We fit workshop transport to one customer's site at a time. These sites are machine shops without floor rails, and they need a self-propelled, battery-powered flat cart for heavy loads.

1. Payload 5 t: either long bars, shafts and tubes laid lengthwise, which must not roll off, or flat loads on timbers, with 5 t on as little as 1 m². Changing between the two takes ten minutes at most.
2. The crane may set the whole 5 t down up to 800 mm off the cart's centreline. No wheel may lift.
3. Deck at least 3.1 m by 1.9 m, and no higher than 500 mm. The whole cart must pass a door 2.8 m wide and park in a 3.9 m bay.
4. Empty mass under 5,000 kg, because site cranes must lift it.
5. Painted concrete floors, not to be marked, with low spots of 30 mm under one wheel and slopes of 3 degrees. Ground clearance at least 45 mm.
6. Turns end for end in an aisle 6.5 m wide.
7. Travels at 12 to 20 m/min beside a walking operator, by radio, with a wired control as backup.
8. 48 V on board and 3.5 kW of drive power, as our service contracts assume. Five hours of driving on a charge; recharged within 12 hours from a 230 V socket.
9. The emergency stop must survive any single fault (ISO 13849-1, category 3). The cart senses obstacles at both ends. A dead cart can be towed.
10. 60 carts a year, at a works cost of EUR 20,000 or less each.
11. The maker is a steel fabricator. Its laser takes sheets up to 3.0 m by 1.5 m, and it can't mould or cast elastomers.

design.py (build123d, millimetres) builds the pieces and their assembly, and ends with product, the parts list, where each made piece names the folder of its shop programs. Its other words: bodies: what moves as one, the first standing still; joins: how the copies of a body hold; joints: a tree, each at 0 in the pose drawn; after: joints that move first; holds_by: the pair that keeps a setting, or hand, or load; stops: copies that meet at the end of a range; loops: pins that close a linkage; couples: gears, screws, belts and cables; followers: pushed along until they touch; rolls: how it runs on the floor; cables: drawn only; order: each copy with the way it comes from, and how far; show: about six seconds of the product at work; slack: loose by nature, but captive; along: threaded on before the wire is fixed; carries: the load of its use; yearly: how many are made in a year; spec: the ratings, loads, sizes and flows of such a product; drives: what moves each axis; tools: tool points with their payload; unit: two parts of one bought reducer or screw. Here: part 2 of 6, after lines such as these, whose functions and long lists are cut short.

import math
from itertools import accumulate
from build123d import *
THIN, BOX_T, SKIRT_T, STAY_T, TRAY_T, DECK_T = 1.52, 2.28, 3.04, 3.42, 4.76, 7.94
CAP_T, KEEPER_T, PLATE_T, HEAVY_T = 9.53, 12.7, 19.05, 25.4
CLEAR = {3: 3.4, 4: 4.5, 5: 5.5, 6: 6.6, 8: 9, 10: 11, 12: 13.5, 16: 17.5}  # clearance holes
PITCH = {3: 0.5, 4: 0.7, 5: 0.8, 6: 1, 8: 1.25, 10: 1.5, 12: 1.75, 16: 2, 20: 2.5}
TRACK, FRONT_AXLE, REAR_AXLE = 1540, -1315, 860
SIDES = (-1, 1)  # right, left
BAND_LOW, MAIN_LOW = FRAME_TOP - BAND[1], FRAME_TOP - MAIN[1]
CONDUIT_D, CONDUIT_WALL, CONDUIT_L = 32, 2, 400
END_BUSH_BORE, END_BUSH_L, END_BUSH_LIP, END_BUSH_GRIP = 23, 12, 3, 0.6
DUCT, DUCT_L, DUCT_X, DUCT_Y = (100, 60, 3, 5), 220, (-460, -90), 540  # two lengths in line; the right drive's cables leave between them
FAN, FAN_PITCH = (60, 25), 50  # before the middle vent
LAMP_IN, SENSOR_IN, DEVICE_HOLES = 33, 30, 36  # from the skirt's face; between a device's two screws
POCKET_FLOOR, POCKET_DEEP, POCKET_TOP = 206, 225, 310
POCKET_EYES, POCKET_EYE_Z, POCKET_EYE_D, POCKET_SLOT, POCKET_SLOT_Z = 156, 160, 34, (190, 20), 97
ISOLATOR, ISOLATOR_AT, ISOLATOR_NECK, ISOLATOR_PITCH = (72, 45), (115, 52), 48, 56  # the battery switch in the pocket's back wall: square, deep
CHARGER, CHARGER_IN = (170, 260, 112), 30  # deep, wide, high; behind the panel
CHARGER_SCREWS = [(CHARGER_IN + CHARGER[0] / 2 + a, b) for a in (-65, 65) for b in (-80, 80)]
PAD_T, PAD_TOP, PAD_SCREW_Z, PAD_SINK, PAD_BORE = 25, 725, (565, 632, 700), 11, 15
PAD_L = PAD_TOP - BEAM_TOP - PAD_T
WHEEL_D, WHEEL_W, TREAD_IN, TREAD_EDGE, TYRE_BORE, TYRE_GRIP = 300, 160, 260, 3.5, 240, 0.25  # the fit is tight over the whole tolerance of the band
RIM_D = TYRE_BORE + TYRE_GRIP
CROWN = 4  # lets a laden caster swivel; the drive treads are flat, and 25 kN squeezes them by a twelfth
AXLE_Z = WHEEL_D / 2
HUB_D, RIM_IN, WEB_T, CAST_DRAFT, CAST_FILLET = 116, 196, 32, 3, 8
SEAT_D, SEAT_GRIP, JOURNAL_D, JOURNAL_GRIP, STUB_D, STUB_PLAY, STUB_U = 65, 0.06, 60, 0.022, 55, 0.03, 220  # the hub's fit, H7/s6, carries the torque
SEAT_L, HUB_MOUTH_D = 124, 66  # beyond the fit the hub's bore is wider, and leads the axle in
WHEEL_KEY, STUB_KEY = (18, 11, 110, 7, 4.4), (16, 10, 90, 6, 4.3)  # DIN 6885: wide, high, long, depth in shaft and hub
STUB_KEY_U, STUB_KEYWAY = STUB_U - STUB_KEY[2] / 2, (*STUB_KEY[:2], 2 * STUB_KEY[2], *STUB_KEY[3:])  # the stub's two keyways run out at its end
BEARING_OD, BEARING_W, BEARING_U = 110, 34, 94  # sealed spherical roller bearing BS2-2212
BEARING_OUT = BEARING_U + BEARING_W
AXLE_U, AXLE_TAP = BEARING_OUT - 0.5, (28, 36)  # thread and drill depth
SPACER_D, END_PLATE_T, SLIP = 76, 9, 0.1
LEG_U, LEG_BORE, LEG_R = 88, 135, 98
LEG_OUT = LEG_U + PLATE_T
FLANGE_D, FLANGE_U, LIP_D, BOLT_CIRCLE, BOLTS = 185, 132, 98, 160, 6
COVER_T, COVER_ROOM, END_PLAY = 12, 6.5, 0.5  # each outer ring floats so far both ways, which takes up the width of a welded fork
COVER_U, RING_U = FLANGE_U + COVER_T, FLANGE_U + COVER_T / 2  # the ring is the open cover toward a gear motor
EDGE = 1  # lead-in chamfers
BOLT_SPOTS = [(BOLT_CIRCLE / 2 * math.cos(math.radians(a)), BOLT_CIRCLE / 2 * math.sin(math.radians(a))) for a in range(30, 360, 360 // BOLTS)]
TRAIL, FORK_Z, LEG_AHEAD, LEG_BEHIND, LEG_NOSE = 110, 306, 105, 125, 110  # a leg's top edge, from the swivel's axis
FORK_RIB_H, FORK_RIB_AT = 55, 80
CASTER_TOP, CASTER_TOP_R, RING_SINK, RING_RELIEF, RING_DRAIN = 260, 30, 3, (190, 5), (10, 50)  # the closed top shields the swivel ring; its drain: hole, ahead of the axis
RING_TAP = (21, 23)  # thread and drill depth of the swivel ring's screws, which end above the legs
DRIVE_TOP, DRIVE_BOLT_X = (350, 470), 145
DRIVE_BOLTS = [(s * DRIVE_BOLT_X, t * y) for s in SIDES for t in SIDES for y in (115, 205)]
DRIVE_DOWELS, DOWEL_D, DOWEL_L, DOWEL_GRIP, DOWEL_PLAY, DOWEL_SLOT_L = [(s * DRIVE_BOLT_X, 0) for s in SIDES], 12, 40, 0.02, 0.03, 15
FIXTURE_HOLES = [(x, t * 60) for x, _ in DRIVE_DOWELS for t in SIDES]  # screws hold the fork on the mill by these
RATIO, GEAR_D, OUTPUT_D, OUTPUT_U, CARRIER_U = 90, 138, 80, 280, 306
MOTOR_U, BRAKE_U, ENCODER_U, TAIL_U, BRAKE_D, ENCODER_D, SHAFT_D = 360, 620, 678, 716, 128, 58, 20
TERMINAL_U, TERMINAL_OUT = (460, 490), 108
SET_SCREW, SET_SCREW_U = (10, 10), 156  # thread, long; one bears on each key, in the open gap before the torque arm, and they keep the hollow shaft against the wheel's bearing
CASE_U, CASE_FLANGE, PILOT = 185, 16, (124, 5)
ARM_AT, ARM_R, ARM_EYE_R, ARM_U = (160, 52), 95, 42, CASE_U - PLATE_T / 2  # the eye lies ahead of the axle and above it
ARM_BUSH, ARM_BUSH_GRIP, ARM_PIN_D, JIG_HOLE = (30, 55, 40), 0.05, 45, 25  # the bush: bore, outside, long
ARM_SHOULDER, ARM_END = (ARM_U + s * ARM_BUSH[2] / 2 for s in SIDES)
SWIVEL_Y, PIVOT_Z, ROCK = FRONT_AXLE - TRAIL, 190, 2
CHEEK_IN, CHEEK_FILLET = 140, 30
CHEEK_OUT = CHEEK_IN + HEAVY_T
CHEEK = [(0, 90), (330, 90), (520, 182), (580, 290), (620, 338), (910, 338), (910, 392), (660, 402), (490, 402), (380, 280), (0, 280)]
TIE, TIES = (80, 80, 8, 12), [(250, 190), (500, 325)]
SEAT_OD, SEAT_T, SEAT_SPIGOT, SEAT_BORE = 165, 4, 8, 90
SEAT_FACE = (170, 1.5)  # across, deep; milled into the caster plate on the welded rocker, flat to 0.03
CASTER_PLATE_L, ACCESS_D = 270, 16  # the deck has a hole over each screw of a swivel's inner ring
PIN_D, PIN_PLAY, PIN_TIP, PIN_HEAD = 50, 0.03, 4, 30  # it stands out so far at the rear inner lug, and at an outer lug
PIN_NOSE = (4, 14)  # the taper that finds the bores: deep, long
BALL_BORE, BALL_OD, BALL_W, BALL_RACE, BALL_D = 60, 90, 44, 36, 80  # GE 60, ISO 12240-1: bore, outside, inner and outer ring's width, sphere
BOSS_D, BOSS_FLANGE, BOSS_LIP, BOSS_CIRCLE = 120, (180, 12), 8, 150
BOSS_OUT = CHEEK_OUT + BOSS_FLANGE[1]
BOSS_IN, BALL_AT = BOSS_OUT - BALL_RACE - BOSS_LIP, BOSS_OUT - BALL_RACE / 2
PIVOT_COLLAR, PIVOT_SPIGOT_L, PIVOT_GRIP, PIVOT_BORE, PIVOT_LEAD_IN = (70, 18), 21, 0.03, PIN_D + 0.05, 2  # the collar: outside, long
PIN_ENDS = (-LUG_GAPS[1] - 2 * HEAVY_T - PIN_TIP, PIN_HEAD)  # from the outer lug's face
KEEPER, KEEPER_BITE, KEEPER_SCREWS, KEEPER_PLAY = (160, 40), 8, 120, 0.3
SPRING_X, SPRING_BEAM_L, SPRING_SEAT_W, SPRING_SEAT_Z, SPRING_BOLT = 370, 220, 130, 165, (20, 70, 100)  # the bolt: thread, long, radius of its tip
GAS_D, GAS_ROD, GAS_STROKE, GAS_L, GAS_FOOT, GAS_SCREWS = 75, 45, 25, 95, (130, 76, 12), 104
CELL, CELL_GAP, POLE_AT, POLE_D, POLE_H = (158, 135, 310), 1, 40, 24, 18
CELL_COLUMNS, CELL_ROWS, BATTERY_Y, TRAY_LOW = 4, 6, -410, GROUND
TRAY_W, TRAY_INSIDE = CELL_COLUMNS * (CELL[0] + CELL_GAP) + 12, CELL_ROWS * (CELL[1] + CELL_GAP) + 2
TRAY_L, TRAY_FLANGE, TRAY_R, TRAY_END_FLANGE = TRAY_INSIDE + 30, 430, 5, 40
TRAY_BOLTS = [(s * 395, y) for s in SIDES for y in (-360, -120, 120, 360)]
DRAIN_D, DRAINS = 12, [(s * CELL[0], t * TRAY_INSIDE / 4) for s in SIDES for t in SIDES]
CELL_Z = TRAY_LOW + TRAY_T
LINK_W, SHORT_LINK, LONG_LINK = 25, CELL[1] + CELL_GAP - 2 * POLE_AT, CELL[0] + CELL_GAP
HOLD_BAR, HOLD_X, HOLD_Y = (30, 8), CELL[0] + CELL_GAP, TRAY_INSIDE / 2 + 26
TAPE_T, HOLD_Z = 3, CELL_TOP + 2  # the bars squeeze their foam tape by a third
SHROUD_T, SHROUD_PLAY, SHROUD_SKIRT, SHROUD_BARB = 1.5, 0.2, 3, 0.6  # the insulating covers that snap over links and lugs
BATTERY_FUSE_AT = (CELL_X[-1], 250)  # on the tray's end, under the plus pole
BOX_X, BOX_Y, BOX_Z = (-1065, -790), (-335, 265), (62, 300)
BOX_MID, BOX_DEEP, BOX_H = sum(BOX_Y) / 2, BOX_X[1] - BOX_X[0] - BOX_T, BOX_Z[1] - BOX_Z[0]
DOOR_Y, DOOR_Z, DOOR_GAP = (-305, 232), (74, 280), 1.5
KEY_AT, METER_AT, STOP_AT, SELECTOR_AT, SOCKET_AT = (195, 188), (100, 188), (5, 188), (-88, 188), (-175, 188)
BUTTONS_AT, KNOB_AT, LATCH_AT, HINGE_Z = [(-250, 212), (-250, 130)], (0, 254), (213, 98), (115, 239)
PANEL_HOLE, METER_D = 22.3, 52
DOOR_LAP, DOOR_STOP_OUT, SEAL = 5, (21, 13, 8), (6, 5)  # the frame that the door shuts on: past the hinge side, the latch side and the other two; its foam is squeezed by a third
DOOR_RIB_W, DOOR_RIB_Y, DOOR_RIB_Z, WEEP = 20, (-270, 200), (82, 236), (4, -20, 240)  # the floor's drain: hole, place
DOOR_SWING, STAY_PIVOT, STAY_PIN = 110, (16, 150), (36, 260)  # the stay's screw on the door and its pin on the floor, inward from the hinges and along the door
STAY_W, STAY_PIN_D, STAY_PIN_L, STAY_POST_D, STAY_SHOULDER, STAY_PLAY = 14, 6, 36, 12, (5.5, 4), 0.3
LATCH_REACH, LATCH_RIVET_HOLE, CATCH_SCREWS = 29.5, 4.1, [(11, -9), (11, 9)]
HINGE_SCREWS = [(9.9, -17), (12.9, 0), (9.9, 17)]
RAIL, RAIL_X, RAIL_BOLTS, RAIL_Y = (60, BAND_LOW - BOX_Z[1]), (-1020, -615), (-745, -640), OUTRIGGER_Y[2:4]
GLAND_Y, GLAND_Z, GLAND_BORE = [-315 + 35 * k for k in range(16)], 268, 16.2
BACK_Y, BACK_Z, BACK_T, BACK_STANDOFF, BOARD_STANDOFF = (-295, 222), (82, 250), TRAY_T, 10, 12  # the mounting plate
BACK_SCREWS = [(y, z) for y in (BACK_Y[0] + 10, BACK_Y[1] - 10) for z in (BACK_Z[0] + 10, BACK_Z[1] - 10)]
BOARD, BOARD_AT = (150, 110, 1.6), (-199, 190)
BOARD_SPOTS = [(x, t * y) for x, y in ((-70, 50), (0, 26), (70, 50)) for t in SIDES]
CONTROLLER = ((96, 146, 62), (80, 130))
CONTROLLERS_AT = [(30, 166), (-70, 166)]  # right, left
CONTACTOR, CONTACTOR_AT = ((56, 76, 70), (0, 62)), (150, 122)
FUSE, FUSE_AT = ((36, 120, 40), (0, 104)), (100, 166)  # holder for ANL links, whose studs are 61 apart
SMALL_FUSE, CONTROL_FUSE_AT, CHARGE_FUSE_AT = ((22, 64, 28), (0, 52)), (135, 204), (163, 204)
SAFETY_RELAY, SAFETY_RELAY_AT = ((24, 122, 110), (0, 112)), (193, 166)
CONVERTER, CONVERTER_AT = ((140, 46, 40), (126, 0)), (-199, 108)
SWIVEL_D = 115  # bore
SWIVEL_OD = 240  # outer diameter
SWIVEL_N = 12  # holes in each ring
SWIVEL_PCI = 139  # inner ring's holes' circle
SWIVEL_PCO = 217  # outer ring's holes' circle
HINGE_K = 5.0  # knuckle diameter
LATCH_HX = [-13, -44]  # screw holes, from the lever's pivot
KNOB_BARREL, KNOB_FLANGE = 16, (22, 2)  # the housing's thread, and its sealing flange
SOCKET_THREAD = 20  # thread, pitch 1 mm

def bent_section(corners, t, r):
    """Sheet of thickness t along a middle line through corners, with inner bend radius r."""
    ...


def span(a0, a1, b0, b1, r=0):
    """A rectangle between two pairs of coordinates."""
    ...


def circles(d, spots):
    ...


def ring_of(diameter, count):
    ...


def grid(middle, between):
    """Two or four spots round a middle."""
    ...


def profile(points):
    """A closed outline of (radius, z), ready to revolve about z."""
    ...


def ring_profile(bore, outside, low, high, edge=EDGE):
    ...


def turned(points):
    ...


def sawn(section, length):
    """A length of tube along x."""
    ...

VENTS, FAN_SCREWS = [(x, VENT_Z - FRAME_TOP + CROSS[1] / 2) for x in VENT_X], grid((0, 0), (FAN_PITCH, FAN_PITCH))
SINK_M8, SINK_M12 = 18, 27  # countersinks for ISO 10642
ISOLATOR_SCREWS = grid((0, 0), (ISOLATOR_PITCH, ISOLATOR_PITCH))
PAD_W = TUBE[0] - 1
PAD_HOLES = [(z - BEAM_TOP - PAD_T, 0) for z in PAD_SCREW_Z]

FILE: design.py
def make_post_pad():
    with BuildPart() as pad:
        Box(PAD_L, PAD_W, PAD_T, align=(Align.MIN, Align.CENTER, Align.CENTER))
        with Locations(*[(x, y, PAD_T / 2) for x, y in PAD_HOLES]):
            CounterBoreHole(CLEAR[6] / 2, PAD_BORE / 2, PAD_SINK)
    return pad.part


# ---- Wheels; z is the axle
def wheel_recess():
    """The cast hollow on one side of the web."""
    lean = (WHEEL_W - WEB_T) / 2 * math.tan(math.radians(CAST_DRAFT))
    with BuildSketch(Plane.XZ) as hollow:
        Polygon((HUB_D / 2 + lean, WEB_T / 2), (RIM_IN / 2 - lean, WEB_T / 2), (RIM_IN / 2 + lean, WHEEL_W - WEB_T / 2), (HUB_D / 2 - lean, WHEEL_W - WEB_T / 2), align=None)
        fillet(hollow.vertices().group_by(Axis.Y)[0], CAST_FILLET)
    return hollow.sketch


SEAT_END = SEAT_L - WHEEL_W / 2
HUB_MOUTH = [(HUB_MOUTH_D / 2 + EDGE, WHEEL_W / 2), (HUB_MOUTH_D / 2, WHEEL_W / 2 - EDGE), (HUB_MOUTH_D / 2, SEAT_END + 2 * EDGE), (SEAT_D / 2, SEAT_END)]


def make_wheel_centre():
    with BuildPart() as wheel:
        revolve(profile(ring_profile(SEAT_D, RIM_D, -WHEEL_W / 2, WHEEL_W / 2)), axis=Axis.Z)
        revolve(wheel_recess(), axis=Axis.Z, mode=Mode.SUBTRACT)
        revolve(mirror(wheel_recess(), Plane.XY, mode=Mode.PRIVATE), axis=Axis.Z, mode=Mode.SUBTRACT)
        revolve(profile([(0, WHEEL_W / 2), *HUB_MOUTH, (0, HUB_MOUTH[-1][1])]), axis=Axis.Z, mode=Mode.SUBTRACT)
        Box(SEAT_D / 2 + WHEEL_KEY[4], WHEEL_KEY[0], WHEEL_W, align=(Align.MIN, Align.CENTER, Align.CENTER), mode=Mode.SUBTRACT)
    return wheel.part


def key_outline(size):
    with BuildSketch() as outline:
        SlotOverall(size[2], size[0])
    return outline.sketch


def keyway(size, shaft, at):
    with BuildPart() as slot:
        extrude(Plane((shaft / 2 - size[3], 0, at), x_dir=(0, 0, 1), z_dir=(1, 0, 0)) * key_outline(size), amount=size[1])
    return slot.part


def axle_half(stub=False):
    """The outline from the wheel's middle to one end."""
    seat, journal, pin, shoulder = (SEAT_D + SEAT_GRIP) / 2, (JOURNAL_D + JOURNAL_GRIP) / 2, (STUB_D - STUB_PLAY) / 2, WHEEL_W / 2
    points = [(seat, shoulder - EDGE), (seat - EDGE, shoulder), (journal, shoulder), (journal, AXLE_U - EDGE), (journal - EDGE, AXLE_U)]
    return points + ([(pin, AXLE_U), (pin, STUB_U - EDGE), (pin - EDGE, STUB_U)] if stub else [])


def axle(stub):
    upper, lower = axle_half(stub), [(r, -z) for r, z in axle_half()[::-1]]
    with BuildPart() as shaft:
        revolve(profile([(0, lower[0][1]), *lower, *upper, (0, upper[-1][1])]), axis=Axis.Z)
        add(keyway(WHEEL_KEY, SEAT_D, 0), mode=Mode.SUBTRACT)
        if stub:
            with PolarLocations(0, 2):
                add(keyway(STUB_KEYWAY, STUB_D, STUB_U), mode=Mode.SUBTRACT)
        for s in SIDES[:1] if stub else SIDES:
            with Locations(Plane((0, 0, s * AXLE_U), z_dir=(0, 0, s))):
                Hole(6, AXLE_TAP[0])
                Hole((12 - PITCH[12]) / 2, AXLE_TAP[1])
    return shaft.part


def make_drive_axle():
    return axle(True)


def make_caster_axle():
    return axle(False)


SPACER_PROFILE = ring_profile(JOURNAL_D + SLIP, SPACER_D, WHEEL_W / 2, BEARING_U, EDGE / 2)
END_PLATE_PROFILE = ring_profile(CLEAR[12], SPACER_D, BEARING_OUT, BEARING_OUT + END_PLATE_T, EDGE / 2)[1:5]
HOUSING_OUTSIDE = [((LEG_BORE - SLIP) / 2 - EDGE, LEG_U), ((LEG_BORE - SLIP) / 2, LEG_U + EDGE), ((LEG_BORE - SLIP) / 2, LEG_OUT), (FLANGE_D / 2 - EDGE, LEG_OUT),
                   (FLANGE_D / 2, LEG_OUT + EDGE), (FLANGE_D / 2, FLANGE_U - EDGE), (FLANGE_D / 2 - EDGE, FLANGE_U)]
HOUSING_INSIDE = [(BEARING_OD / 2 + EDGE, FLANGE_U), (BEARING_OD / 2, FLANGE_U - EDGE), (BEARING_OD / 2, BEARING_U - END_PLAY), (LIP_D / 2, BEARING_U - END_PLAY), (LIP_D / 2, LEG_U)]
COVER_OUTSIDE, RING_OUTSIDE = ([((BEARING_OD - SLIP) / 2 - EDGE / 2, BEARING_OUT + END_PLAY), ((BEARING_OD - SLIP) / 2, BEARING_OUT + END_PLAY + EDGE / 2), ((BEARING_OD - SLIP) / 2, FLANGE_U),
                                (FLANGE_D / 2 - EDGE, FLANGE_U), (FLANGE_D / 2, FLANGE_U + EDGE), (FLANGE_D / 2, face - EDGE), (FLANGE_D / 2 - EDGE, face)] for face in (COVER_U, RING_U))
RING_INSIDE = [(LIP_D / 2, RING_U), (LIP_D / 2, BEARING_OUT + END_PLAY)]
COVER_INSIDE = [(0, COVER_U), (0, FLANGE_U + COVER_ROOM), (LIP_D / 2, FLANGE_U + COVER_ROOM), (LIP_D / 2, BEARING_OUT + END_PLAY)]


def make_axle_spacer():
    return turned(SPACER_PROFILE)


def make_end_plate():
    with BuildPart() as plate:
        revolve(profile([(0, BEARING_OUT), *END_PLATE_PROFILE, (0, BEARING_OUT + END_PLATE_T)]), axis=Axis.Z)
        with Locations((0, 0, BEARING_OUT + END_PLATE_T)):
            CounterSinkHole(CLEAR[12] / 2, SINK_M12 / 2, counter_sink_angle=90)
    return plate.part


def flanged(points):
    with BuildPart() as piece:
        revolve(profile(points), axis=Axis.Z)
        extrude(circles(CLEAR[12], BOLT_SPOTS), amount=COVER_U, mode=Mode.SUBTRACT)
    return piece.part


def make_bearing_housing():
    return flanged(HOUSING_OUTSIDE + HOUSING_INSIDE)


def make_bearing_cover():
    return flanged(COVER_OUTSIDE + COVER_INSIDE)


def make_bearing_ring():
    return flanged(RING_OUTSIDE + RING_INSIDE)


# ---- Forks
def make_fork_leg():
    """The axle is at the origin, and +x leads to the swivel's axis."""
    top = FORK_Z - AXLE_Z
    ahead, behind = (TRAIL + LEG_AHEAD, top - LEG_NOSE), (TRAIL - LEG_BEHIND, top)
    tangent = lambda p, way: math.degrees(math.atan2(p[1], p[0]) + way * math.acos(LEG_R / math.hypot(*p)))
    with BuildPart() as leg:
        with BuildSketch():
            with BuildLine():
                foot = CenterArc((0, 0), LEG_R, tangent(behind, 1), 360 + tangent(ahead, -1) - tangent(behind, 1))
                Polyline(foot @ 1, ahead, (ahead[0], top), behind, foot @ 0)
            make_face()
            add(circles(12, BOLT_SPOTS), mode=Mode.SUBTRACT)
            add(circles(JIG_HOLE, [ARM_AT]), mode=Mode.SUBTRACT)  # clocks the legs in the welding jig, and takes a drive's torque pin
        extrude(amount=PLATE_T)
        with Locations(Plane.XY.offset(PLATE_T), Plane.YX):
            CounterSinkHole(LEG_BORE / 2, LEG_BORE / 2 + EDGE, counter_sink_angle=90)
    return leg.part


def make_fork_rib():
    with BuildPart() as rib:
        Box(2 * LEG_U, FORK_RIB_H, PLATE_T, align=(Align.CENTER, Align.MAX, Align.MIN))
    return rib.part


def make_caster_fork_top():
    with BuildPart() as top:
        with BuildSketch():
            RectangleRounded(CASTER_TOP, CASTER_TOP, CASTER_TOP_R)
            add(circles(RING_DRAIN[0], [(0, -RING_DRAIN[1])]), mode=Mode.SUBTRACT)
        extrude(amount=HEAVY_T)
        with Locations((0, 0, HEAVY_T)):
            Hole((SWIVEL_OD + SLIP) / 2, RING_SINK)  # centres the swivel ring
            Hole(RING_RELIEF[0] / 2, RING_RELIEF[1])
            with PolarLocations(SWIVEL_PCO / 2, SWIVEL_N):
                Hole(4, RING_TAP[0])
                Hole((8 - PITCH[8]) / 2, RING_TAP[1])
        chamfer(top.faces().sort_by(Axis.Z)[-1].inner_wires()[0].edges(), EDGE / 2)
    return top.part


def make_drive_fork_top():
    with BuildPart() as top:
        with BuildSketch():
            RectangleRounded(DRIVE_TOP[0] - 10, DRIVE_TOP[1], 15)
            add(circles(CLEAR[16], DRIVE_BOLTS), mode=Mode.SUBTRACT)
            add(circles(CLEAR[6], FIXTURE_HOLES), mode=Mode.SUBTRACT)
            add(circles(DOWEL_D + DOWEL_PLAY, DRIVE_DOWELS[:1]), mode=Mode.SUBTRACT)
            with Locations(DRIVE_DOWELS[1]):
                SlotOverall(DOWEL_SLOT_L, DOWEL_D + DOWEL_PLAY, mode=Mode.SUBTRACT)
        extrude(amount=HEAVY_T)
        mouths = [wire for wire in top.faces().sort_by(Axis.Z)[-1].inner_wires() if abs(wire.center().Y) < DOWEL_D]
        chamfer([edge for wire in mouths for edge in wire.edges()], EDGE)
    return top.part


def make_torque_arm():
    """The axle is at the origin."""
    reach, lean = math.hypot(*ARM_AT), math.atan2(ARM_AT[1], ARM_AT[0])
    flare = math.acos((ARM_R - ARM_EYE_R) / reach)
    touch = lambda middle, r, s: (middle[0] + r * math.cos(lean + s * flare), middle[1] + r * math.sin(lean + s * flare))
    with BuildPart() as arm:
        with BuildSketch():
            Circle(ARM_R)
            add(circles(2 * ARM_EYE_R, [ARM_AT]))
            Polygon(touch((0, 0), ARM_R, -1), touch(ARM_AT, ARM_EYE_R, -1), touch(ARM_AT, ARM_EYE_R, 1), touch((0, 0), ARM_R, 1), align=None)
            add(circles(12, BOLT_SPOTS), mode=Mode.SUBTRACT)
        extrude(amount=PLATE_T / 2, both=True)
        for d, spot in ((PILOT[0], (0, 0)), (ARM_BUSH[1], ARM_AT)):
            with Locations(*[Plane((*spot, s * PLATE_T / 2), z_dir=(0, 0, s)) for s in SIDES]):
                CounterSinkHole(d / 2, d / 2 + EDGE, counter_sink_angle=90)
    return arm.part


ARM_NECK_R, ARM_SPIGOT_R, ARM_TIP = (ARM_BUSH[0] - SLIP) / 2, JIG_HOLE / 2 - 2 * SLIP, ARM_END - END_PLAY
ARM_PIN_OUTER = [(ARM_NECK_R - EDGE, ARM_TIP), (ARM_NECK_R, ARM_TIP - EDGE), (ARM_NECK_R, ARM_SHOULDER), (ARM_PIN_D / 2, ARM_SHOULDER)]
ARM_PIN_INNER = [(ARM_SPIGOT_R - EDGE, LEG_U + 2), (ARM_SPIGOT_R, LEG_U + 2 + EDGE), (ARM_SPIGOT_R, LEG_OUT), (ARM_PIN_D / 2, LEG_OUT)]


def make_torque_pin():
    with BuildPart() as pin:
        revolve(profile([(0, ARM_PIN_INNER[0][1]), *ARM_PIN_INNER, *ARM_PIN_OUTER[::-1], (0, ARM_TIP)]), axis=Axis.Z)
        with Locations((0, 0, ARM_TIP)):
            Hole(6, AXLE_TAP[0])
            Hole((12 - PITCH[12]) / 2, AXLE_TAP[1])
    return pin.part


# ---- Rocker
BOSS_SPOTS = ring_of(BOSS_CIRCLE, BOLTS)


def make_rocker_cheek():
    half = [(x, z - PIVOT_Z) for x, z in CHEEK[1:-1]]
    with BuildPart() as cheek:
        with BuildSketch() as outline:
            Polygon(*half, *[(-x, z) for x, z in half[::-1]], align=None)
            tips = [v for v in outline.vertices() if abs(v.X) > TRACK / 2]
            fillet([v for v in outline.vertices() if v not in tips], CHEEK_FILLET)
            fillet([v for v in outline.vertices() if abs(v.X) > TRACK / 2], 10)
            Circle(BOSS_D / 2 + 2 * SLIP, mode=Mode.SUBTRACT)
            add(circles(12, BOSS_SPOTS), mode=Mode.SUBTRACT)
        extrude(amount=HEAVY_T / 2, both=True)
    return cheek.part


def make_rocker_tie():
    return sawn(TIE, 2 * CHEEK_IN)


def make_caster_plate():
    with BuildPart() as plate:
        with BuildSketch():
            Rectangle(CASTER_PLATE_L, 2 * CHEEK_IN)
        extrude(amount=HEAVY_T)
        extrude(circles(SEAT_FACE[0], [(0, 0)]), amount=SEAT_FACE[1], mode=Mode.SUBTRACT)
        extrude(circles(CLEAR[8], ring_of(SWIVEL_PCI, SWIVEL_N)), amount=HEAVY_T, mode=Mode.SUBTRACT)
        with Locations(Plane.YX.offset(-SEAT_FACE[1])):
            CounterSinkHole((SWIVEL_D + SLIP) / 2, (SWIVEL_D + SLIP) / 2 + EDGE, counter_sink_angle=90)
    return plate.part


def make_spring_seat():
    with BuildPart() as plate:
        with BuildSketch():
            Rectangle(SPRING_SEAT_W, 2 * CHEEK_IN)
            Circle(SPRING_BOLT[0] / 2, mode=Mode.SUBTRACT)
        extrude(amount=HEAVY_T)
    return plate.part


BOSS_OUTSIDE = [(BOSS_D / 2 - EDGE, BOSS_IN), (BOSS_D / 2, BOSS_IN + EDGE), (BOSS_D / 2, CHEEK_OUT), (BOSS_FLANGE[0] / 2 - EDGE, CHEEK_OUT),
                (BOSS_FLANGE[0] / 2, CHEEK_OUT + EDGE), (BOSS_FLANGE[0] / 2, BOSS_OUT - EDGE), (BOSS_FLANGE[0] / 2 - EDGE, BOSS_OUT)]
BOSS_INSIDE = [(BALL_OD / 2 + EDGE, BOSS_OUT), (BALL_OD / 2, BOSS_OUT - EDGE), (BALL_OD / 2, BOSS_IN + BOSS_LIP), (BALL_D / 2, BOSS_IN + BOSS_LIP), (BALL_D / 2, BOSS_IN)]


def make_rocker_boss():
    with BuildPart() as boss:
        revolve(profile(BOSS_OUTSIDE + BOSS_INSIDE), axis=Axis.Z)
        extrude(circles(CLEAR[12], BOSS_SPOTS), amount=BOSS_OUT, mode=Mode.SUBTRACT)
    return boss.part


def make_boss_ring():
    with BuildPart() as ring:
        with BuildSketch():
            Circle(BOSS_FLANGE[0] / 2)
            Circle(BALL_D / 2, mode=Mode.SUBTRACT)
            add(circles(CLEAR[12], BOSS_SPOTS), mode=Mode.SUBTRACT)
        extrude(amount=DECK_T)
    return ring.part


PIVOT_SPIGOT_R, PIVOT_COLLAR_R = (BALL_BORE + PIVOT_GRIP) / 2, PIVOT_COLLAR[0] / 2
PIVOT_SPACER_OUTSIDE = [(PIVOT_SPIGOT_R - EDGE, -PIVOT_SPIGOT_L), (PIVOT_SPIGOT_R, EDGE - PIVOT_SPIGOT_L), (PIVOT_SPIGOT_R, 0), (PIVOT_COLLAR_R, 0),
                        (PIVOT_COLLAR_R, PIVOT_COLLAR[1] - PIVOT_LEAD_IN), (PIVOT_COLLAR_R - PIVOT_LEAD_IN, PIVOT_COLLAR[1])]
PIVOT_SPACER_INSIDE = [(PIVOT_BORE / 2 + EDGE, -PIVOT_SPIGOT_L), (PIVOT_BORE / 2, EDGE - PIVOT_SPIGOT_L), (PIVOT_BORE / 2, PIVOT_COLLAR[1] - EDGE), (PIVOT_BORE / 2 + EDGE, PIVOT_COLLAR[1])]


def make_pivot_spacer():
    """Its collar stands on z = 0."""
    return turned(PIVOT_SPACER_OUTSIDE + PIVOT_SPACER_INSIDE[::-1])


def make_rocker_pin():
    """Along z; the keeper's slot begins at z = 0 and faces +x."""
    r, (tip, head) = (PIN_D - PIN_PLAY) / 2, PIN_ENDS
    with BuildPart() as pin:
        revolve(profile([(0, tip), (r - EDGE, tip), (r, tip + EDGE), (r, head - PIN_NOSE[1]), (r - PIN_NOSE[0], head), (0, head)]), axis=Axis.Z)
        with Locations((PIN_D / 2 - KEEPER_BITE, 0, 0)):
            Box(PIN_D, PIN_D, KEEPER_T + KEEPER_PLAY, align=(Align.MIN, Align.CENTER, Align.MIN), mode=Mode.SUBTRACT)
    return pin.part


def make_keeper():
    with BuildPart() as plate:
        with BuildSketch():
            RectangleRounded(*KEEPER, 5)
            add(circles(CLEAR[12], grid((0, 0), (KEEPER_SCREWS, 0))), mode=Mode.SUBTRACT)
        extrude(amount=KEEPER_T)
    return plate.part


SPIGOT_R = (SWIVEL_D - SLIP / 2) / 2
SEAT_HALF = [(SEAT_OD / 2, SEAT_T / 2), (SPIGOT_R, SEAT_T / 2), (SPIGOT_R, SEAT_T / 2 + SEAT_SPIGOT - EDGE), (SPIGOT_R - EDGE, SEAT_T / 2 + SEAT_SPIGOT), (SEAT_BORE / 2, SEAT_T / 2 + SEAT_SPIGOT)]


def make_swivel_seat():
    with BuildPart() as seat:
        revolve(profile(SEAT_HALF + [(r, -z) for r, z in SEAT_HALF[::-1]]), axis=Axis.Z)
        extrude(circles(CLEAR[8], ring_of(SWIVEL_PCI, SWIVEL_N)), amount=SEAT_T, both=True, mode=Mode.SUBTRACT)
    return seat.part


# ---- Battery
TRAY_H, TRAY_END_H, TRAY_END_W = MAIN_LOW - TRAY_LOW, HOLD_Z - CELL_Z, TRAY_W


def make_battery_tray():
    t, wall = TRAY_T, (TRAY_W + TRAY_T) / 2
    half = [(wall, t / 2), (wall, TRAY_H - t / 2), (TRAY_FLANGE, TRAY_H - t / 2)]
    with BuildPart() as tray:
        extrude(Plane.XZ * bent_section([(-x, z) for x, z in half[::-1]] + half, t, TRAY_R), amount=TRAY_L / 2, both=True)
        extrude(circles(CLEAR[12], TRAY_BOLTS), amount=TRAY_H, mode=Mode.SUBTRACT)
        extrude(circles(DRAIN_D, DRAINS), amount=t, mode=Mode.SUBTRACT)
    return tray.part


HOLD_HOLES = [(s * HOLD_X, HOLD_Y - TRAY_INSIDE / 2) for s in SIDES]
BATTERY_FUSE_HOLES = grid((BATTERY_FUSE_AT[0], BATTERY_FUSE_AT[1] - CELL_Z), FUSE[1])


def make_tray_end():
    """Its inner face is y = 0, and its flange points to +y."""
    t = TRAY_T
    with BuildPart() as end:
        extrude(Plane.YZ * bent_section([(t / 2, 0), (t / 2, TRAY_END_H - t / 2), (TRAY_END_FLANGE, TRAY_END_H - t / 2)], t, TRAY_R), amount=TRAY_END_W / 2, both=True)
        chamfer(end.edges().filter_by(Axis.Y).group_by(Axis.Z)[0], TRAY_R + 1)
        extrude(circles(CLEAR[8], HOLD_HOLES), amount=TRAY_END_H, mode=Mode.SUBTRACT)
        extrude(Plane.XZ * circles(5, BATTERY_FUSE_HOLES), amount=-t, mode=Mode.SUBTRACT)
    return end.part


HOLD_L = 2 * HOLD_Y + HOLD_BAR[0]


def make_hold_down_bar():
    with BuildPart() as bar:
        with BuildSketch():
            Rectangle(HOLD_L, HOLD_BAR[0])
            add(circles(CLEAR[8], grid((0, 0), (2 * HOLD_Y, 0))), mode=Mode.SUBTRACT)
        extrude(amount=HOLD_BAR[1] / 2, both=True)
    return bar.part


def link(between):
    with BuildPart() as strap:
        with BuildSketch():
            SlotCenterToCenter(between, LINK_W)
            add(circles(CLEAR[8], grid((0, 0), (between, 0))), mode=Mode.SUBTRACT)
        extrude(amount=SKIRT_T)
    return strap.part


def make_cell_link():
    return link(SHORT_LINK)


def make_row_link():
    return link(LONG_LINK)


# ---- Control box; its flat pieces are drawn in the cart's y and z
WRAP_H = BOX_H - 2 * BOX_T
STANDOFF_D = {3: 4.2, 6: 8.7}
CLINCH, CLINCH_SHANK = {3: (4.2, 6.3, 1.5), 4: (5.4, 7.9, 2)}, 0.9  # self-clinching nuts: hole, across, high


def make_box_wrap():
    """Back and both ends; the back's outer face is x = 0."""
    t, ends = BOX_T, (BOX_Y[0] + BOX_T / 2, BOX_Y[1] - BOX_T / 2)
    with BuildPart() as wrap:
        extrude(Plane.XY.offset(BOX_Z[0] + t) * bent_section([(-BOX_DEEP, ends[0]), (-t / 2, ends[0]), (-t / 2, ends[1]), (-BOX_DEEP, ends[1])], t, t), amount=WRAP_H)
        extrude(Plane.YZ * circles(GLAND_BORE, [(y, GLAND_Z) for y in GLAND_Y]), amount=-t, mode=Mode.SUBTRACT)
        extrude(Plane.YZ * circles(STANDOFF_D[6], BACK_SCREWS), amount=-t, mode=Mode.SUBTRACT)
    return wrap.part


def make_box_lid():
    with BuildPart() as lid:
        with BuildSketch() as outline:
            add(span(-BOX_DEEP, 0, *BOX_Y))
            fillet(outline.vertices().group_by(Axis.X)[-1], 2 * BOX_T)
        extrude(amount=BOX_T)
    return lid.part


HINGE_Y, CATCH_Y = DOOR_Y[0] - DOOR_GAP / 2, LATCH_AT[0] + LATCH_REACH
FRONT_HINGE_HOLES, DOOR_HINGE_HOLES = ([(HINGE_Y + s * a, z + b) for z in HINGE_Z for a, b in HINGE_SCREWS] for s in SIDES)
CATCH_HOLES = [(CATCH_Y + a, LATCH_AT[1] + b) for a, b in CATCH_SCREWS]
LATCH_HOLES = [(LATCH_AT[0] + a, LATCH_AT[1]) for a in LATCH_HX]
HINGE_X, STAY_Z = BOX_X[0] - HINGE_K / 2, DOOR_RIB_Z[0] + SKIRT_T
STAY_SCREW_AT, STAY_PIN_AT = (Vector(HINGE_X, HINGE_Y) + Vector(spot) for spot in (STAY_PIVOT, STAY_PIN))
STAY_SHUT, STAY_OPEN = (Vector(STAY_PIN) - Vector(STAY_PIVOT).rotate(Axis.Z, angle) for angle in (0, DOOR_SWING))
FLOOR_HOLES = [(WEEP[0], WEEP[1:]), (CLEAR[STAY_PIN_D], (STAY_PIN_AT.X - BOX_X[1], STAY_PIN_AT.Y))]


def make_box_floor():
    with BuildPart() as floor:
        add(make_box_lid())
        for d, spot in FLOOR_HOLES:
            extrude(circles(d, [spot]), amount=BOX_T, mode=Mode.SUBTRACT)
    return floor.part


def round_door(margin, r):
    return span(DOOR_Y[0] - margin, DOOR_Y[1] + margin, DOOR_Z[0] - margin, DOOR_Z[1] + margin, r)


def make_box_front():
    with BuildPart() as front:
        with BuildSketch():
            add(span(*BOX_Y, *BOX_Z, 2))
            add(round_door(DOOR_GAP, 3), mode=Mode.SUBTRACT)
            add(circles(CLINCH[3][0], FRONT_HINGE_HOLES), mode=Mode.SUBTRACT)
            add(circles(CLINCH[4][0], CATCH_HOLES), mode=Mode.SUBTRACT)
        extrude(amount=BOX_T)
    return front.part

def make_box_door():
    with BuildPart() as door:
        with BuildSketch():
            add(span(*DOOR_Y, *DOOR_Z, 2))
            add(circles(PANEL_HOLE, [KEY_AT, STOP_AT, SELECTOR_AT, *BUTTONS_AT]), mode=Mode.SUBTRACT)
            with Locations(*[(y, z + PANEL_HOLE / 2) for y, z in (KEY_AT, SELECTOR_AT, *BUTTONS_AT)]):
                Rectangle(3.2, 3.6, mode=Mode.SUBTRACT)  # IEC 60947-5-1 notch against turning
            add(circles(METER_D + 0.5, [METER_AT]), mode=Mode.SUBTRACT)
            add(circles(SOCKET_THREAD + 0.2, [SOCKET_AT]), mode=Mode.SUBTRACT)
            add(circles(KNOB_BARREL + 0.2, [KNOB_AT]), mode=Mode.SUBTRACT)
            add(circles(CLINCH[3][0], DOOR_HINGE_HOLES), mode=Mode.SUBTRACT)
            add(circles(LATCH_RIVET_HOLE, LATCH_HOLES), mode=Mode.SUBTRACT)
        extrude(amount=BOX_T)
    return door.part


def door_frame(opening):
    hinge_side, latch_side, edge = DOOR_STOP_OUT
    with BuildSketch() as frame:
        add(span(DOOR_Y[0] - hinge_side, DOOR_Y[1] + latch_side, DOOR_Z[0] - edge, DOOR_Z[1] + edge, 2))
        add(round_door(opening, 3), mode=Mode.SUBTRACT)
    return frame.sketch


def make_door_spacer():
    """Sets the stop back by the squeezed seal, and has room for the hinges' nuts."""
    with BuildPart() as spacer:
        extrude(door_frame(DOOR_GAP), amount=STAY_T)
        extrude(circles(8, FRONT_HINGE_HOLES), amount=STAY_T, mode=Mode.SUBTRACT)
    return spacer.part


def make_door_stop():
    """Carries the seal all round the door."""
    with BuildPart() as stop:
        extrude(door_frame(-DOOR_LAP), amount=BOX_T)
    return stop.part


def make_door_rib():
    """Drawn in the cart's x and y; the lower one carries the stay."""
    with BuildPart() as rib:
        with BuildSketch() as outline:
            add(span(BOX_X[0] + BOX_T, BOX_X[0] + BOX_T + DOOR_RIB_W, *DOOR_RIB_Y))
            chamfer(outline.vertices().group_by(Axis.X)[-1], DOOR_RIB_W / 2)
            add(circles(4, [STAY_SCREW_AT]), mode=Mode.SUBTRACT)
        extrude(amount=SKIRT_T)
    return rib.part


def make_door_stay():
    """Along x from its screw; the slot's far end stops the door."""
    near, far = STAY_SHUT.length - STAY_PIN_D, STAY_OPEN.length - STAY_PLAY / 2
    with BuildPart() as stay:
        with BuildSketch():
            with Locations(((far + STAY_PIN_D) / 2, 0)):
                SlotCenterToCenter(far + STAY_PIN_D, STAY_W)
            with Locations(((near + far) / 2, 0)):
                SlotCenterToCenter(far - near, STAY_PIN_D + STAY_PLAY, mode=Mode.SUBTRACT)
            Circle((STAY_SHOULDER[0] + STAY_PLAY) / 2, mode=Mode.SUBTRACT)
        extrude(amount=STAY_T)
    return stay.part


STAY_POST_L = STAY_Z - BOX_Z[0] - BOX_T


def make_stay_post():
    return plain_ring(STAY_PIN_D - DOWEL_GRIP, STAY_POST_D, 0, STAY_POST_L)


def make_box_rail():
    with BuildPart() as rail:
        with BuildSketch():
            add(span(*RAIL_X, -RAIL[0] / 2, RAIL[0] / 2))
            add(circles(CLEAR[12], [(x, 0) for x in RAIL_BOLTS]), mode=Mode.SUBTRACT)
        extrude(amount=RAIL[1] / 2, both=True)
    return rail.part


UNITS = [*[(at, CONTROLLER) for at in CONTROLLERS_AT], (CONTACTOR_AT, CONTACTOR), (FUSE_AT, FUSE), (CONTROL_FUSE_AT, SMALL_FUSE), (CHARGE_FUSE_AT, SMALL_FUSE),
         (SAFETY_RELAY_AT, SAFETY_RELAY), (CONVERTER_AT, CONVERTER)]
UNIT_SCREWS = [spot for at, unit in UNITS for spot in grid(at, unit[1])]
BOARD_SCREWS = [(BOARD_AT[0] - x, BOARD_AT[1] + y) for x, y in BOARD_SPOTS]


def make_mounting_plate():
    with BuildPart() as plate:
        with BuildSketch():
            add(span(*BACK_Y, *BACK_Z, 4))
            add(circles(CLEAR[6], BACK_SCREWS), mode=Mode.SUBTRACT)
            add(circles(5, UNIT_SCREWS), mode=Mode.SUBTRACT)
            add(circles(STANDOFF_D[3], BOARD_SCREWS), mode=Mode.SUBTRACT)
        extrude(amount=BACK_T)
    return plate.part


def make_control_board():
    with BuildPart() as board:
        with BuildSketch():
            Rectangle(*BOARD[:2])
            add(circles(3.2, BOARD_SPOTS), mode=Mode.SUBTRACT)
        extrude(amount=BOARD[2])
    return board.part


# ---- Bought: fasteners
HEX_HEAD = {6: (10, 4), 8: (13, 5.3), 12: (18, 7.5), 16: (24, 10), 20: (30, 12.5)}  # across flats, high
NUTS, WELD_NUT = {6: (10, 5.2), 20: (30, 18)}, (14, 6.5)  # across flats, high
ROUND_HEAD = {6: (10, 5), 8: (13, 6), 12: (18, 10)}  # across, key
PAN_HEAD = {3: (5.6, 2.4), 4: (8, 3.1), 5: (9.5, 3.7), 6: (12, 4.6)}  # across, high
ON, UNDER = (Align.CENTER, Align.CENTER, Align.MIN), (Align.CENTER, Align.CENTER, Align.MAX)


def hexagon(flats):
    with BuildSketch() as outline:
        RegularPolygon(flats / 2, 6, major_radius=False)
    return outline.sketch


def make_hex_bolt(d, length):
    with BuildPart() as bolt:
        extrude(hexagon(HEX_HEAD[d][0]), amount=HEX_HEAD[d][1])
        Cylinder(d / 2, length, align=UNDER)
    return bolt.part


def make_cap_screw(d, length):
    with BuildPart() as screw:
        Cylinder(ROUND_HEAD[d][0] / 2, d, align=ON)
        extrude(Plane.XY.offset(d) * hexagon(ROUND_HEAD[d][1]), amount=-d / 2, mode=Mode.SUBTRACT)
        Cylinder(d / 2, length, align=UNDER)
    return screw.part


def make_countersunk_screw(d, length):
    with BuildPart() as screw:
        revolve(profile([(0, -length), (d / 2, -length), (d / 2, -0.62 * d), (1.12 * d, 0), (0, 0)]), axis=Axis.Z)
        extrude(hexagon(round(0.65 * d)), amount=-0.4 * d, mode=Mode.SUBTRACT)
    return screw.part


def make_pan_screw(d, length):
    across, high = PAN_HEAD[d]
    with BuildPart() as screw:
        revolve(profile([(0, -length), (d / 2, -length), (d / 2, 0), (across / 2, 0), (across / 2, 0.45 * high), (0.3 * across, high), (0, high)]), axis=Axis.Z)
    return screw.part


def make_set_screw(d, length):
    with BuildPart() as screw:
        Cylinder(d / 2, length, align=UNDER)
        chamfer(screw.edges().sort_by(Axis.Z)[0], 0.06 * d)
        extrude(hexagon(d / 2), amount=-0.4 * d, mode=Mode.SUBTRACT)
    return screw.part


def make_nut(d, flats, high):
    with BuildPart() as nut:
        extrude(hexagon(flats), amount=high)
        Hole(d / 2)
    return nut.part


def make_spring_bolt():
    """Stands on its head; its domed tip is z = 0."""
    d, length, dome = SPRING_BOLT
    with BuildPart() as bolt:
        Cylinder(d / 2, length, align=UNDER)
        Sphere(dome, align=UNDER, mode=Mode.INTERSECT)
        extrude(Plane.XY.offset(-length) * hexagon(HEX_HEAD[d][0]), amount=-HEX_HEAD[d][1])
    return bolt.part


def make_stay_screw():
    """Its shoulder stands on z = 0."""
    r, high = STAY_SHOULDER[0] / 2, STAY_SHOULDER[1]
    with BuildPart() as screw:
        revolve(profile([(0, -5), (2, -5), (2, 0), (r, 0), (r, high), (4.25, high), (4.25, high + 2.4), (0, high + 2.4)]), axis=Axis.Z)
        with Locations((0, 0, high + 2.4)):
            Box(10, 1, 2.4, mode=Mode.SUBTRACT)
    return screw.part


def make_clinch_nut(d):
    shank, across, high = CLINCH[d]
    return turned([(d / 2, -CLINCH_SHANK), (shank / 2, -CLINCH_SHANK), (shank / 2, 0), (across / 2, 0), (across / 2, high), (d / 2, high)])


def plain_ring(bore, outside, low, high):
    return turned([(bore / 2, low), (outside / 2, low), (outside / 2, high), (bore / 2, high)])


WASHER_T = 3


def make_washer(bore, outside):
    return plain_ring(bore, outside, 0, WASHER_T)


def make_standoff(d, length):
    return plain_ring(d, STANDOFF_D[d], 0, length)


def make_dowel(d, length):
    with BuildPart() as dowel:
        Cylinder(d / 2, length, align=ON)
        chamfer(dowel.edges().filter_by(GeomType.CIRCLE), d / 10)
    return dowel.part


def make_key(size):
    with BuildPart() as key:
        extrude(key_outline(size), amount=size[1])
        chamfer(key.edges().group_by(Axis.Z)[0] + key.edges().group_by(Axis.Z)[-1], 0.5)
    return key.part


# ---- Bought: tyres, wheel bearings and the geared brake motor; z is the axle
def make_tread():
    half = WHEEL_W / 2 - EDGE
    with BuildPart() as tread:
        with BuildSketch(Plane.XZ) as section:
            add(span(TREAD_IN / 2, WHEEL_D / 2, -half, half))
            fillet(section.vertices().group_by(Axis.X)[-1], TREAD_EDGE)
        revolve(axis=Axis.Z)
    return tread.part


def make_caster_tread():
    half, shoulder = WHEEL_W / 2 - EDGE, WHEEL_D / 2 - CROWN
    with BuildPart() as tread:
        with BuildSketch(Plane.XZ) as section:
            with BuildLine():
                Polyline((shoulder, half), (TREAD_IN / 2, half), (TREAD_IN / 2, -half), (shoulder, -half))
                ThreePointArc((shoulder, -half), (WHEEL_D / 2, 0), (shoulder, half))
            make_face()
            fillet(section.vertices().group_by(Axis.X)[-1], TREAD_EDGE)
        revolve(axis=Axis.Z)
    return tread.part


def make_tread_band():
    return turned(ring_profile(TYRE_BORE, TREAD_IN, -WHEEL_W / 2, WHEEL_W / 2))


def make_wheel_bearing_inner():
    return turned(ring_profile(JOURNAL_D, SPACER_D, BEARING_U, BEARING_OUT))


def make_wheel_bearing_outer():
    """With its rollers and both seals."""
    a, b, c, low, high = SPACER_D / 2 + 0.05, LIP_D / 2 - 1, BEARING_OD / 2, BEARING_U, BEARING_OUT
    return turned([(a, low + 2), (b, low + 2), (b, low), (c - 1.5, low), (c, low + 1.5), (c, high - 1.5), (c - 1.5, high), (b, high), (b, high - 2), (a, high - 2)])


def make_reducer_case():
    body, room, shaft, pilot, nose = GEAR_D / 2, OUTPUT_D / 2 + 0.1, SHAFT_D / 2 + 0.1, (PILOT[0] - SLIP) / 2, CASE_U - PILOT[1]
    stages = [p for u in (OUTPUT_U, CARRIER_U + 8, MOTOR_U - 26) for p in ((body, u - 2), (body - 3, u - 2), (body - 3, u + 2), (body, u + 2))]
    with BuildPart() as case:
        revolve(profile([(pilot - EDGE, nose), (pilot, nose + EDGE), (pilot, CASE_U), (FLANGE_D / 2, CASE_U), (FLANGE_D / 2, CASE_U + CASE_FLANGE), (body, CASE_U + CASE_FLANGE),
                         *stages, (body, MOTOR_U), (shaft, MOTOR_U), (shaft, CARRIER_U + 1), (body - 12, CARRIER_U + 1), (body - 12, OUTPUT_U - 0.1),
                         (room, OUTPUT_U - 0.1), (room, nose)]), axis=Axis.Z)
        extrude(circles(CLEAR[12], BOLT_SPOTS), amount=CASE_U + CASE_FLANGE, mode=Mode.SUBTRACT)
    return case.part


SET_SCREW_SEAT = STUB_D / 2 - STUB_KEY[3] + STUB_KEY[1]  # the key's back


def make_reducer_output():
    """The last planet carrier with its hollow shaft; the keyways lie along x."""
    bore, shaft, floor = STUB_D / 2, OUTPUT_D / 2, STUB_U + 3
    with BuildPart() as output:
        revolve(profile([(bore + EDGE, BEARING_OUT), (SPACER_D / 2, BEARING_OUT), (shaft, BEARING_OUT + 2), (shaft, OUTPUT_U), (GEAR_D / 2 - 13, OUTPUT_U),
                         (GEAR_D / 2 - 13, CARRIER_U), (0, CARRIER_U), (0, floor), (bore, floor), (bore, BEARING_OUT + EDGE)]), axis=Axis.Z)
        Box(STUB_D + 2 * STUB_KEY[4], STUB_KEY[0], floor, align=ON, mode=Mode.SUBTRACT)
        extrude(Plane.YZ * circles(SET_SCREW[0], [(0, SET_SCREW_U)]), amount=shaft, both=True, mode=Mode.SUBTRACT)
    return output.part


def make_torque_bush():
    """Rubber bonded between two steel sleeves."""
    a, b, half = ARM_BUSH[0] / 2, (ARM_BUSH[1] + ARM_BUSH_GRIP) / 2, ARM_BUSH[2] / 2
    end = [(a, half), (a + 3, half), (a + 3, half - 3), (b - 2, half - 3), (b - 2, half - 2), (b - EDGE, half - 2), (b, half - 2 - EDGE)]
    return turned(end + [(r, -z) for r, z in end[::-1]])


def make_motor_stator():
    """Yoke with its magnets and end shields; the terminal box lies at +x."""
    body, shaft, gap = GEAR_D / 2, SHAFT_D / 2 + 0.1, 43
    with BuildPart() as motor:
        revolve(profile([(shaft, MOTOR_U), (body, MOTOR_U), (body, MOTOR_U + 22), (body - 3, MOTOR_U + 22), (body - 3, BRAKE_U - 60), (body, BRAKE_U - 60), (body, BRAKE_U), (shaft, BRAKE_U),
                         (shaft, BRAKE_U - 18), (body - 10, BRAKE_U - 18), (body - 10, BRAKE_U - 70), (gap, BRAKE_U - 70), (gap, MOTOR_U + 20), (shaft, MOTOR_U + 20)]), axis=Axis.Z)
        extrude(Plane.YZ.offset(body - 12) * span(-30, 30, TERMINAL_U[0] - 28, TERMINAL_U[1] + 28, 8), amount=TERMINAL_OUT - body)
        extrude(Plane.YZ.offset(TERMINAL_OUT) * circles(20, [(0, u) for u in TERMINAL_U]), amount=-12)  # glands
    return motor.part


def make_motor_rotor():
    """Shaft, armature, commutator, brake disc and the encoder's disc."""
    shaft = SHAFT_D / 2
    steps = [(42, MOTOR_U + 20.1, BRAKE_U - 75), (28, BRAKE_U - 60, BRAKE_U - 18.1), (50, BRAKE_U + 9, BRAKE_U + 18), (22, ENCODER_U + 16, ENCODER_U + 18)]
    return turned([(0, CARRIER_U + 0.5), (shaft, CARRIER_U + 0.5), *[p for r, a, b in steps for p in ((shaft, a), (r, a), (r, b), (shaft, b))][:-1], (0, ENCODER_U + 18)])


def make_motor_brake():
    """Friction flange, armature plate and coil body, with two screws that release it by hand; the lead leaves at +x."""
    body, shaft = BRAKE_D / 2, SHAFT_D / 2 + 7
    with BuildPart() as brake:
        revolve(profile([(shaft, BRAKE_U), (body, BRAKE_U), (body, BRAKE_U + 9), (body - 5, BRAKE_U + 9), (body - 5, BRAKE_U + 18), (body, BRAKE_U + 18), (body, ENCODER_U - 2), (body - 2, ENCODER_U),
                         (shaft, ENCODER_U), (shaft, BRAKE_U + 18.2), (52, BRAKE_U + 18.2), (52, BRAKE_U + 8.8), (shaft, BRAKE_U + 8.8)]), axis=Axis.Z)
        extrude(Plane.YZ.offset(body - 4) * circles(16, [(0, BRAKE_PLUG_U)]), amount=4 + PLUG_H)
        with BuildSketch(Plane.XY.offset(ENCODER_U)):
            with GridLocations(0, BRAKE_D - 30, 1, 2):
                add(hexagon(HEX_HEAD[8][0]))
        extrude(amount=HEX_HEAD[8][1])
    return brake.part


BRAKE_PLUG_U, ENCODER_PLUG_U, PLUG_H = ENCODER_U - 22, TAIL_U - 12, 14


def make_motor_encoder():
    body = ENCODER_D / 2
    with BuildPart() as encoder:
        revolve(profile([(SHAFT_D / 2 + 1, ENCODER_U), (body, ENCODER_U), (body, TAIL_U - 2), (body - 2, TAIL_U), (0, TAIL_U), (0, ENCODER_U + 20), (24, ENCODER_U + 20), (24, ENCODER_U + 14), (SHAFT_D / 2 + 1, ENCODER_U + 14)]), axis=Axis.Z)
        extrude(Plane.YZ.offset(body - 3) * circles(12, [(0, ENCODER_PLUG_U)]), amount=3 + PLUG_H)
    return encoder.part


# ---- Bought: the rocker's bearings and gas springs
def make_pivot_bearing_inner():
    with BuildPart() as ring:
        Sphere(BALL_D / 2 - 0.02)
        Box(BALL_OD, BALL_OD, BALL_W, mode=Mode.INTERSECT)
        Hole(BALL_BORE / 2)
    return ring.part


def make_pivot_bearing_outer():
    with BuildPart() as ring:
        Cylinder(BALL_OD / 2, BALL_RACE)
        chamfer(ring.edges().filter_by(GeomType.CIRCLE), EDGE)
        Sphere(BALL_D / 2 + 0.02, mode=Mode.SUBTRACT)
    return ring.part


GAS_TIP, GAS_GUIDE, GAS_HOLES = GAS_FOOT[2] + GAS_L, 20, grid((0, 0), (GAS_SCREWS, 0))


def make_gas_spring_body():
    """Its foot stands on z = 0."""
    with BuildPart() as body:
        with BuildSketch():
            RectangleRounded(*GAS_FOOT[:2], 10)
            add(circles(CLEAR[12], GAS_HOLES), mode=Mode.SUBTRACT)
        extrude(amount=GAS_FOOT[2])
        Cylinder(GAS_D / 2, GAS_TIP - GAS_STROKE, align=ON)
        with Locations((0, 0, GAS_TIP - GAS_STROKE)):
            Hole((GAS_ROD + SLIP) / 2, GAS_STROKE + GAS_GUIDE)
    return body.part


def make_gas_spring_rod():
    r, end = GAS_ROD / 2, GAS_TIP - GAS_STROKE - GAS_GUIDE
    return turned([(0, end), (r, end), (r, GAS_TIP - EDGE), (r - EDGE, GAS_TIP), (0, GAS_TIP)])


# ---- Bought: electrics
POLES, POLE_TAP = [(0, s * POLE_AT) for s in SIDES], 16


def make_cell():
    with BuildPart() as cell:
        extrude(span(-CELL[0] / 2, CELL[0] / 2, -CELL[1] / 2, CELL[1] / 2, 6), amount=CELL[2])
        extrude(Plane.XY.offset(CELL[2]) * circles(POLE_D, POLES), amount=POLE_H)
        extrude(Plane.XY.offset(CELL[2]) * circles(30, [(0, 0)]), amount=10)  # valve
        extrude(Plane.XY.offset(CELL[2] + POLE_H) * circles(8, POLES), amount=-POLE_TAP, mode=Mode.SUBTRACT)
    return cell.part


LUG_REACH, LUG_BARREL, LUG_TONGUE = 42, 13, 18


def make_cable_lug():
    with BuildPart() as lug:
        extrude(span(-LUG_TONGUE / 2, LUG_TONGUE / 2, -10, LUG_REACH - 18, 4), amount=SKIRT_T)
        extrude(Plane.XZ.offset(-LUG_REACH) * circles(LUG_BARREL, [(0, LUG_BARREL / 2)]), amount=22)
        Hole(4.2)
    return lug.part


def shroud(outline, roof, grips, at, long):
    """A cover over outline(margin), whose two barbs catch under the edges of a strap."""
    wall = grips / 2 + SHROUD_PLAY
    with BuildPart() as cover:
        extrude(Plane.XY.offset(-SHROUD_SKIRT) * outline(SHROUD_PLAY + SHROUD_T), amount=SHROUD_SKIRT + roof + SHROUD_T)
        extrude(Plane.XY.offset(-SHROUD_SKIRT) * outline(SHROUD_PLAY), amount=SHROUD_SKIRT + roof, mode=Mode.SUBTRACT)
        with BuildSketch(Plane.YZ.offset(at)):
            Polygon((wall, -SHROUD_SKIRT), (wall, 0), (grips / 2 - SHROUD_BARB, 0), align=None)
            mirror(about=Plane.YZ)
        extrude(amount=long / 2, both=True)
    return cover.part


def make_link_cover(between):
    def outline(margin):
        with BuildSketch() as area:
            SlotCenterToCenter(between, LINK_W + 2 * margin)
        return area.sketch

    return shroud(outline, SKIRT_T + HEX_HEAD[8][1], LINK_W, 0, 20)


def make_lug_cover():
    """The cable leaves at +x."""
    def outline(margin):
        with BuildSketch() as area:
            Circle(LINK_W / 2 + margin)
            add(span(0, LUG_REACH + 2, -LUG_TONGUE / 2 - margin, LUG_TONGUE / 2 + margin))
        return area.sketch

    return shroud(outline, LUG_BARREL, LUG_TONGUE, 17, 6)


def make_fan():
    """Blows toward -z; its rotor and its finger guard are drawn as one with the frame."""
    side, deep = FAN
    with BuildPart() as fan:
        with BuildSketch():
            RectangleRounded(side, side, 4)
            Circle(side / 2 - 1.5, mode=Mode.SUBTRACT)
            add(circles(CLEAR[4], FAN_SCREWS), mode=Mode.SUBTRACT)
        extrude(amount=deep)
        Cylinder(side / 4, deep, align=ON)
        with BuildSketch(Plane.XY, Plane.XY.offset(deep - 2)):  # struts and guard
            Circle(3 * side / 8)
            Circle(3 * side / 8 - 1.5, mode=Mode.SUBTRACT)
            with PolarLocations(side / 3, 8):
                Rectangle(side / 3 - 2, 1.5)
        extrude(amount=2)
        with Locations((0, 0, deep / 2)):
            with PolarLocations(side / 3 - 2, 7):
                Box(side / 4, 1.2, 0.8 * deep, rotation=(40, 0, 0))  # blades
    return fan.part


ISOLATOR_STUDS, ISOLATOR_BACK, ISOLATOR_RIM = grid((0, 0), (36, 0)), SKIRT_T + ISOLATOR[1] + 12, 6


def make_battery_switch_body():
    """The wall's face is z = 0."""
    side, deep = ISOLATOR
    with BuildPart() as body:
        extrude(Plane.XY.offset(-SKIRT_T) * span(-side / 2, side / 2, -side / 2, side / 2, 6), amount=-deep)
        extrude(Plane.XY.offset(-SKIRT_T) * circles(12, ISOLATOR_STUDS), amount=SKIRT_T - ISOLATOR_BACK)
        extrude(Plane.XY.offset(-SKIRT_T) * circles(ISOLATOR_NECK, [(0, 0)]), amount=SKIRT_T + ISOLATOR_RIM)
        extrude(Plane.XY.offset(-SKIRT_T) * circles(5, ISOLATOR_SCREWS), amount=-DEVICE_TAP, mode=Mode.SUBTRACT)
        extrude(circles(ISOLATOR_NECK - 8 + SLIP, [(0, 0)]), amount=ISOLATOR_RIM, mode=Mode.SUBTRACT)
    return body.part


def make_battery_switch_knob():
    """As drawn it is on."""
    with BuildPart() as knob:
        Cylinder(ISOLATOR_NECK / 2 - 4, ISOLATOR_RIM + 2, align=ON)
        with BuildSketch(Plane.XY.offset(ISOLATOR_RIM + 2)):
            SlotOverall(ISOLATOR_NECK - 2, 12, rotation=90)
        extrude(amount=22, taper=3)
    return knob.part


def make_door_seal():
    with BuildPart() as seal:
        with BuildSketch():
            add(round_door(SEAL[0] - DOOR_LAP, 3))
            add(round_door(-DOOR_LAP, 3), mode=Mode.SUBTRACT)
        extrude(amount=-SEAL[1])
    return seal.part


def make_conduit_bush():
    """Covers the sawn edge at z = 0."""
    bore, plug, lip = END_BUSH_BORE / 2, (CONDUIT_D + END_BUSH_GRIP) / 2 - CONDUIT_WALL, CONDUIT_D / 2
    return turned([(bore, -END_BUSH_L), (plug - EDGE, -END_BUSH_L), (plug, EDGE - END_BUSH_L), (plug, 0), (lip, 0), (lip, END_BUSH_LIP), (bore + 2 * EDGE, END_BUSH_LIP), (bore, 0)])


def make_duct_bush():
    """Covers the sawn edge at z = 0."""
    w, h, wall, r = DUCT
    sleeve = (w - 2 * wall + END_BUSH_GRIP, h - 2 * wall + END_BUSH_GRIP)
    with BuildPart() as bush:
        with BuildSketch():
            RectangleRounded(w, h, r)
        extrude(amount=END_BUSH_LIP)
        with BuildSketch():
            RectangleRounded(*sleeve, r - wall)
        extrude(amount=-END_BUSH_L)
        with BuildSketch():
            RectangleRounded(sleeve[0] - 2 * END_BUSH_LIP, sleeve[1] - 2 * END_BUSH_LIP, r)
        extrude(amount=END_BUSH_L, both=True, mode=Mode.SUBTRACT)
    return bush.part


def make_foam_tape():
    with BuildPart() as tape:
        Box(TRAY_INSIDE - 4, HOLD_BAR[0], TAPE_T, align=UNDER)
    return tape.part


FOOT_T = 5


def foot(unit):
    """The base of a unit on the mounting plate, with its screw holes."""
    (w, h, _), screws = unit
    with BuildSketch() as base:
        RectangleRounded(w, h, 3)
        add(circles(CLEAR[5], grid((0, 0), screws)), mode=Mode.SUBTRACT)
    return base.sketch


# Terminals on each unit's face, from its middle
CONTROLLER_STUDS = {"M+": (-33, 38), "M-": (0, 38), "encoder": (33, 38), "B+": (30, -14), "B-": (30, -44), "control": (-30, -30), "key": (-30, 0)}
CONTACTOR_STUDS = {"in": (12, 12), "out": (12, -12), "coil": (-14, 0)}
FUSE_STUDS = {"in": (0, 30.5), "out": (0, -30.5)}
SMALL_FUSE_STUDS = {"in": (0, 11), "out": (0, -11)}
CONVERTER_STUDS = {"48 V": (-40, 0), "24 V": (40, 0)}
STUD_H = 10


def wall_unit(unit, studs, inset):
    w, h, deep = unit[0]
    with BuildPart() as case:
        extrude(foot(unit), amount=FOOT_T)
        extrude(span(inset[0] - w / 2, w / 2 - inset[0], inset[1] - h / 2, h / 2 - inset[1], 4), amount=deep - STUD_H)
        extrude(circles(12, list(studs.values())), amount=deep)
    return case.part


def make_motor_controller():
    return wall_unit(CONTROLLER, CONTROLLER_STUDS, (2, 16))


def make_contactor():
    return wall_unit(CONTACTOR, CONTACTOR_STUDS, (1, 15))


def make_fuse():
    return wall_unit(FUSE, FUSE_STUDS, (2, 15))


def make_small_fuse():
    return wall_unit(SMALL_FUSE, SMALL_FUSE_STUDS, (2, 12))


def make_safety_relay():
    return wall_unit(SAFETY_RELAY, {"plug": (0, 0)}, (1, 11))


def make_converter():
    return wall_unit(CONVERTER, CONVERTER_STUDS, (15, 1))


def make_charger():
    """Hangs under z = 0; its inlet, lamp and air intake face -x."""
    deep, w, h = CHARGER
    with BuildPart() as case:
        extrude(span(CHARGER_IN, CHARGER_IN + deep, -w / 2, w / 2, 6), amount=-h)
        extrude(Plane.YZ.offset(CHARGER_IN) * circles(26, grid((0, POCKET_EYE_Z - POCKET_FLOOR + SKIRT_T), (POCKET_EYES, 0))), amount=-12)
        with Locations((CHARGER_IN + deep / 2, 0, -h)):
            with GridLocations(0, 20, 1, 12):
                Box(deep, 12, 18, align=ON, mode=Mode.SUBTRACT)  # cooling fins
        extrude(circles(6, CHARGER_SCREWS), amount=-14, mode=Mode.SUBTRACT)
    return case.part


DEVICE_SCREWS, DEVICE_TAP = grid((0, 0), (DEVICE_HOLES, 0)), 10
LAMP_D, LAMP_BASE, LAMP_H, SENSOR, RECEIVER = 56, 14, 52, (52, 40, 34), (60, 44, 28)
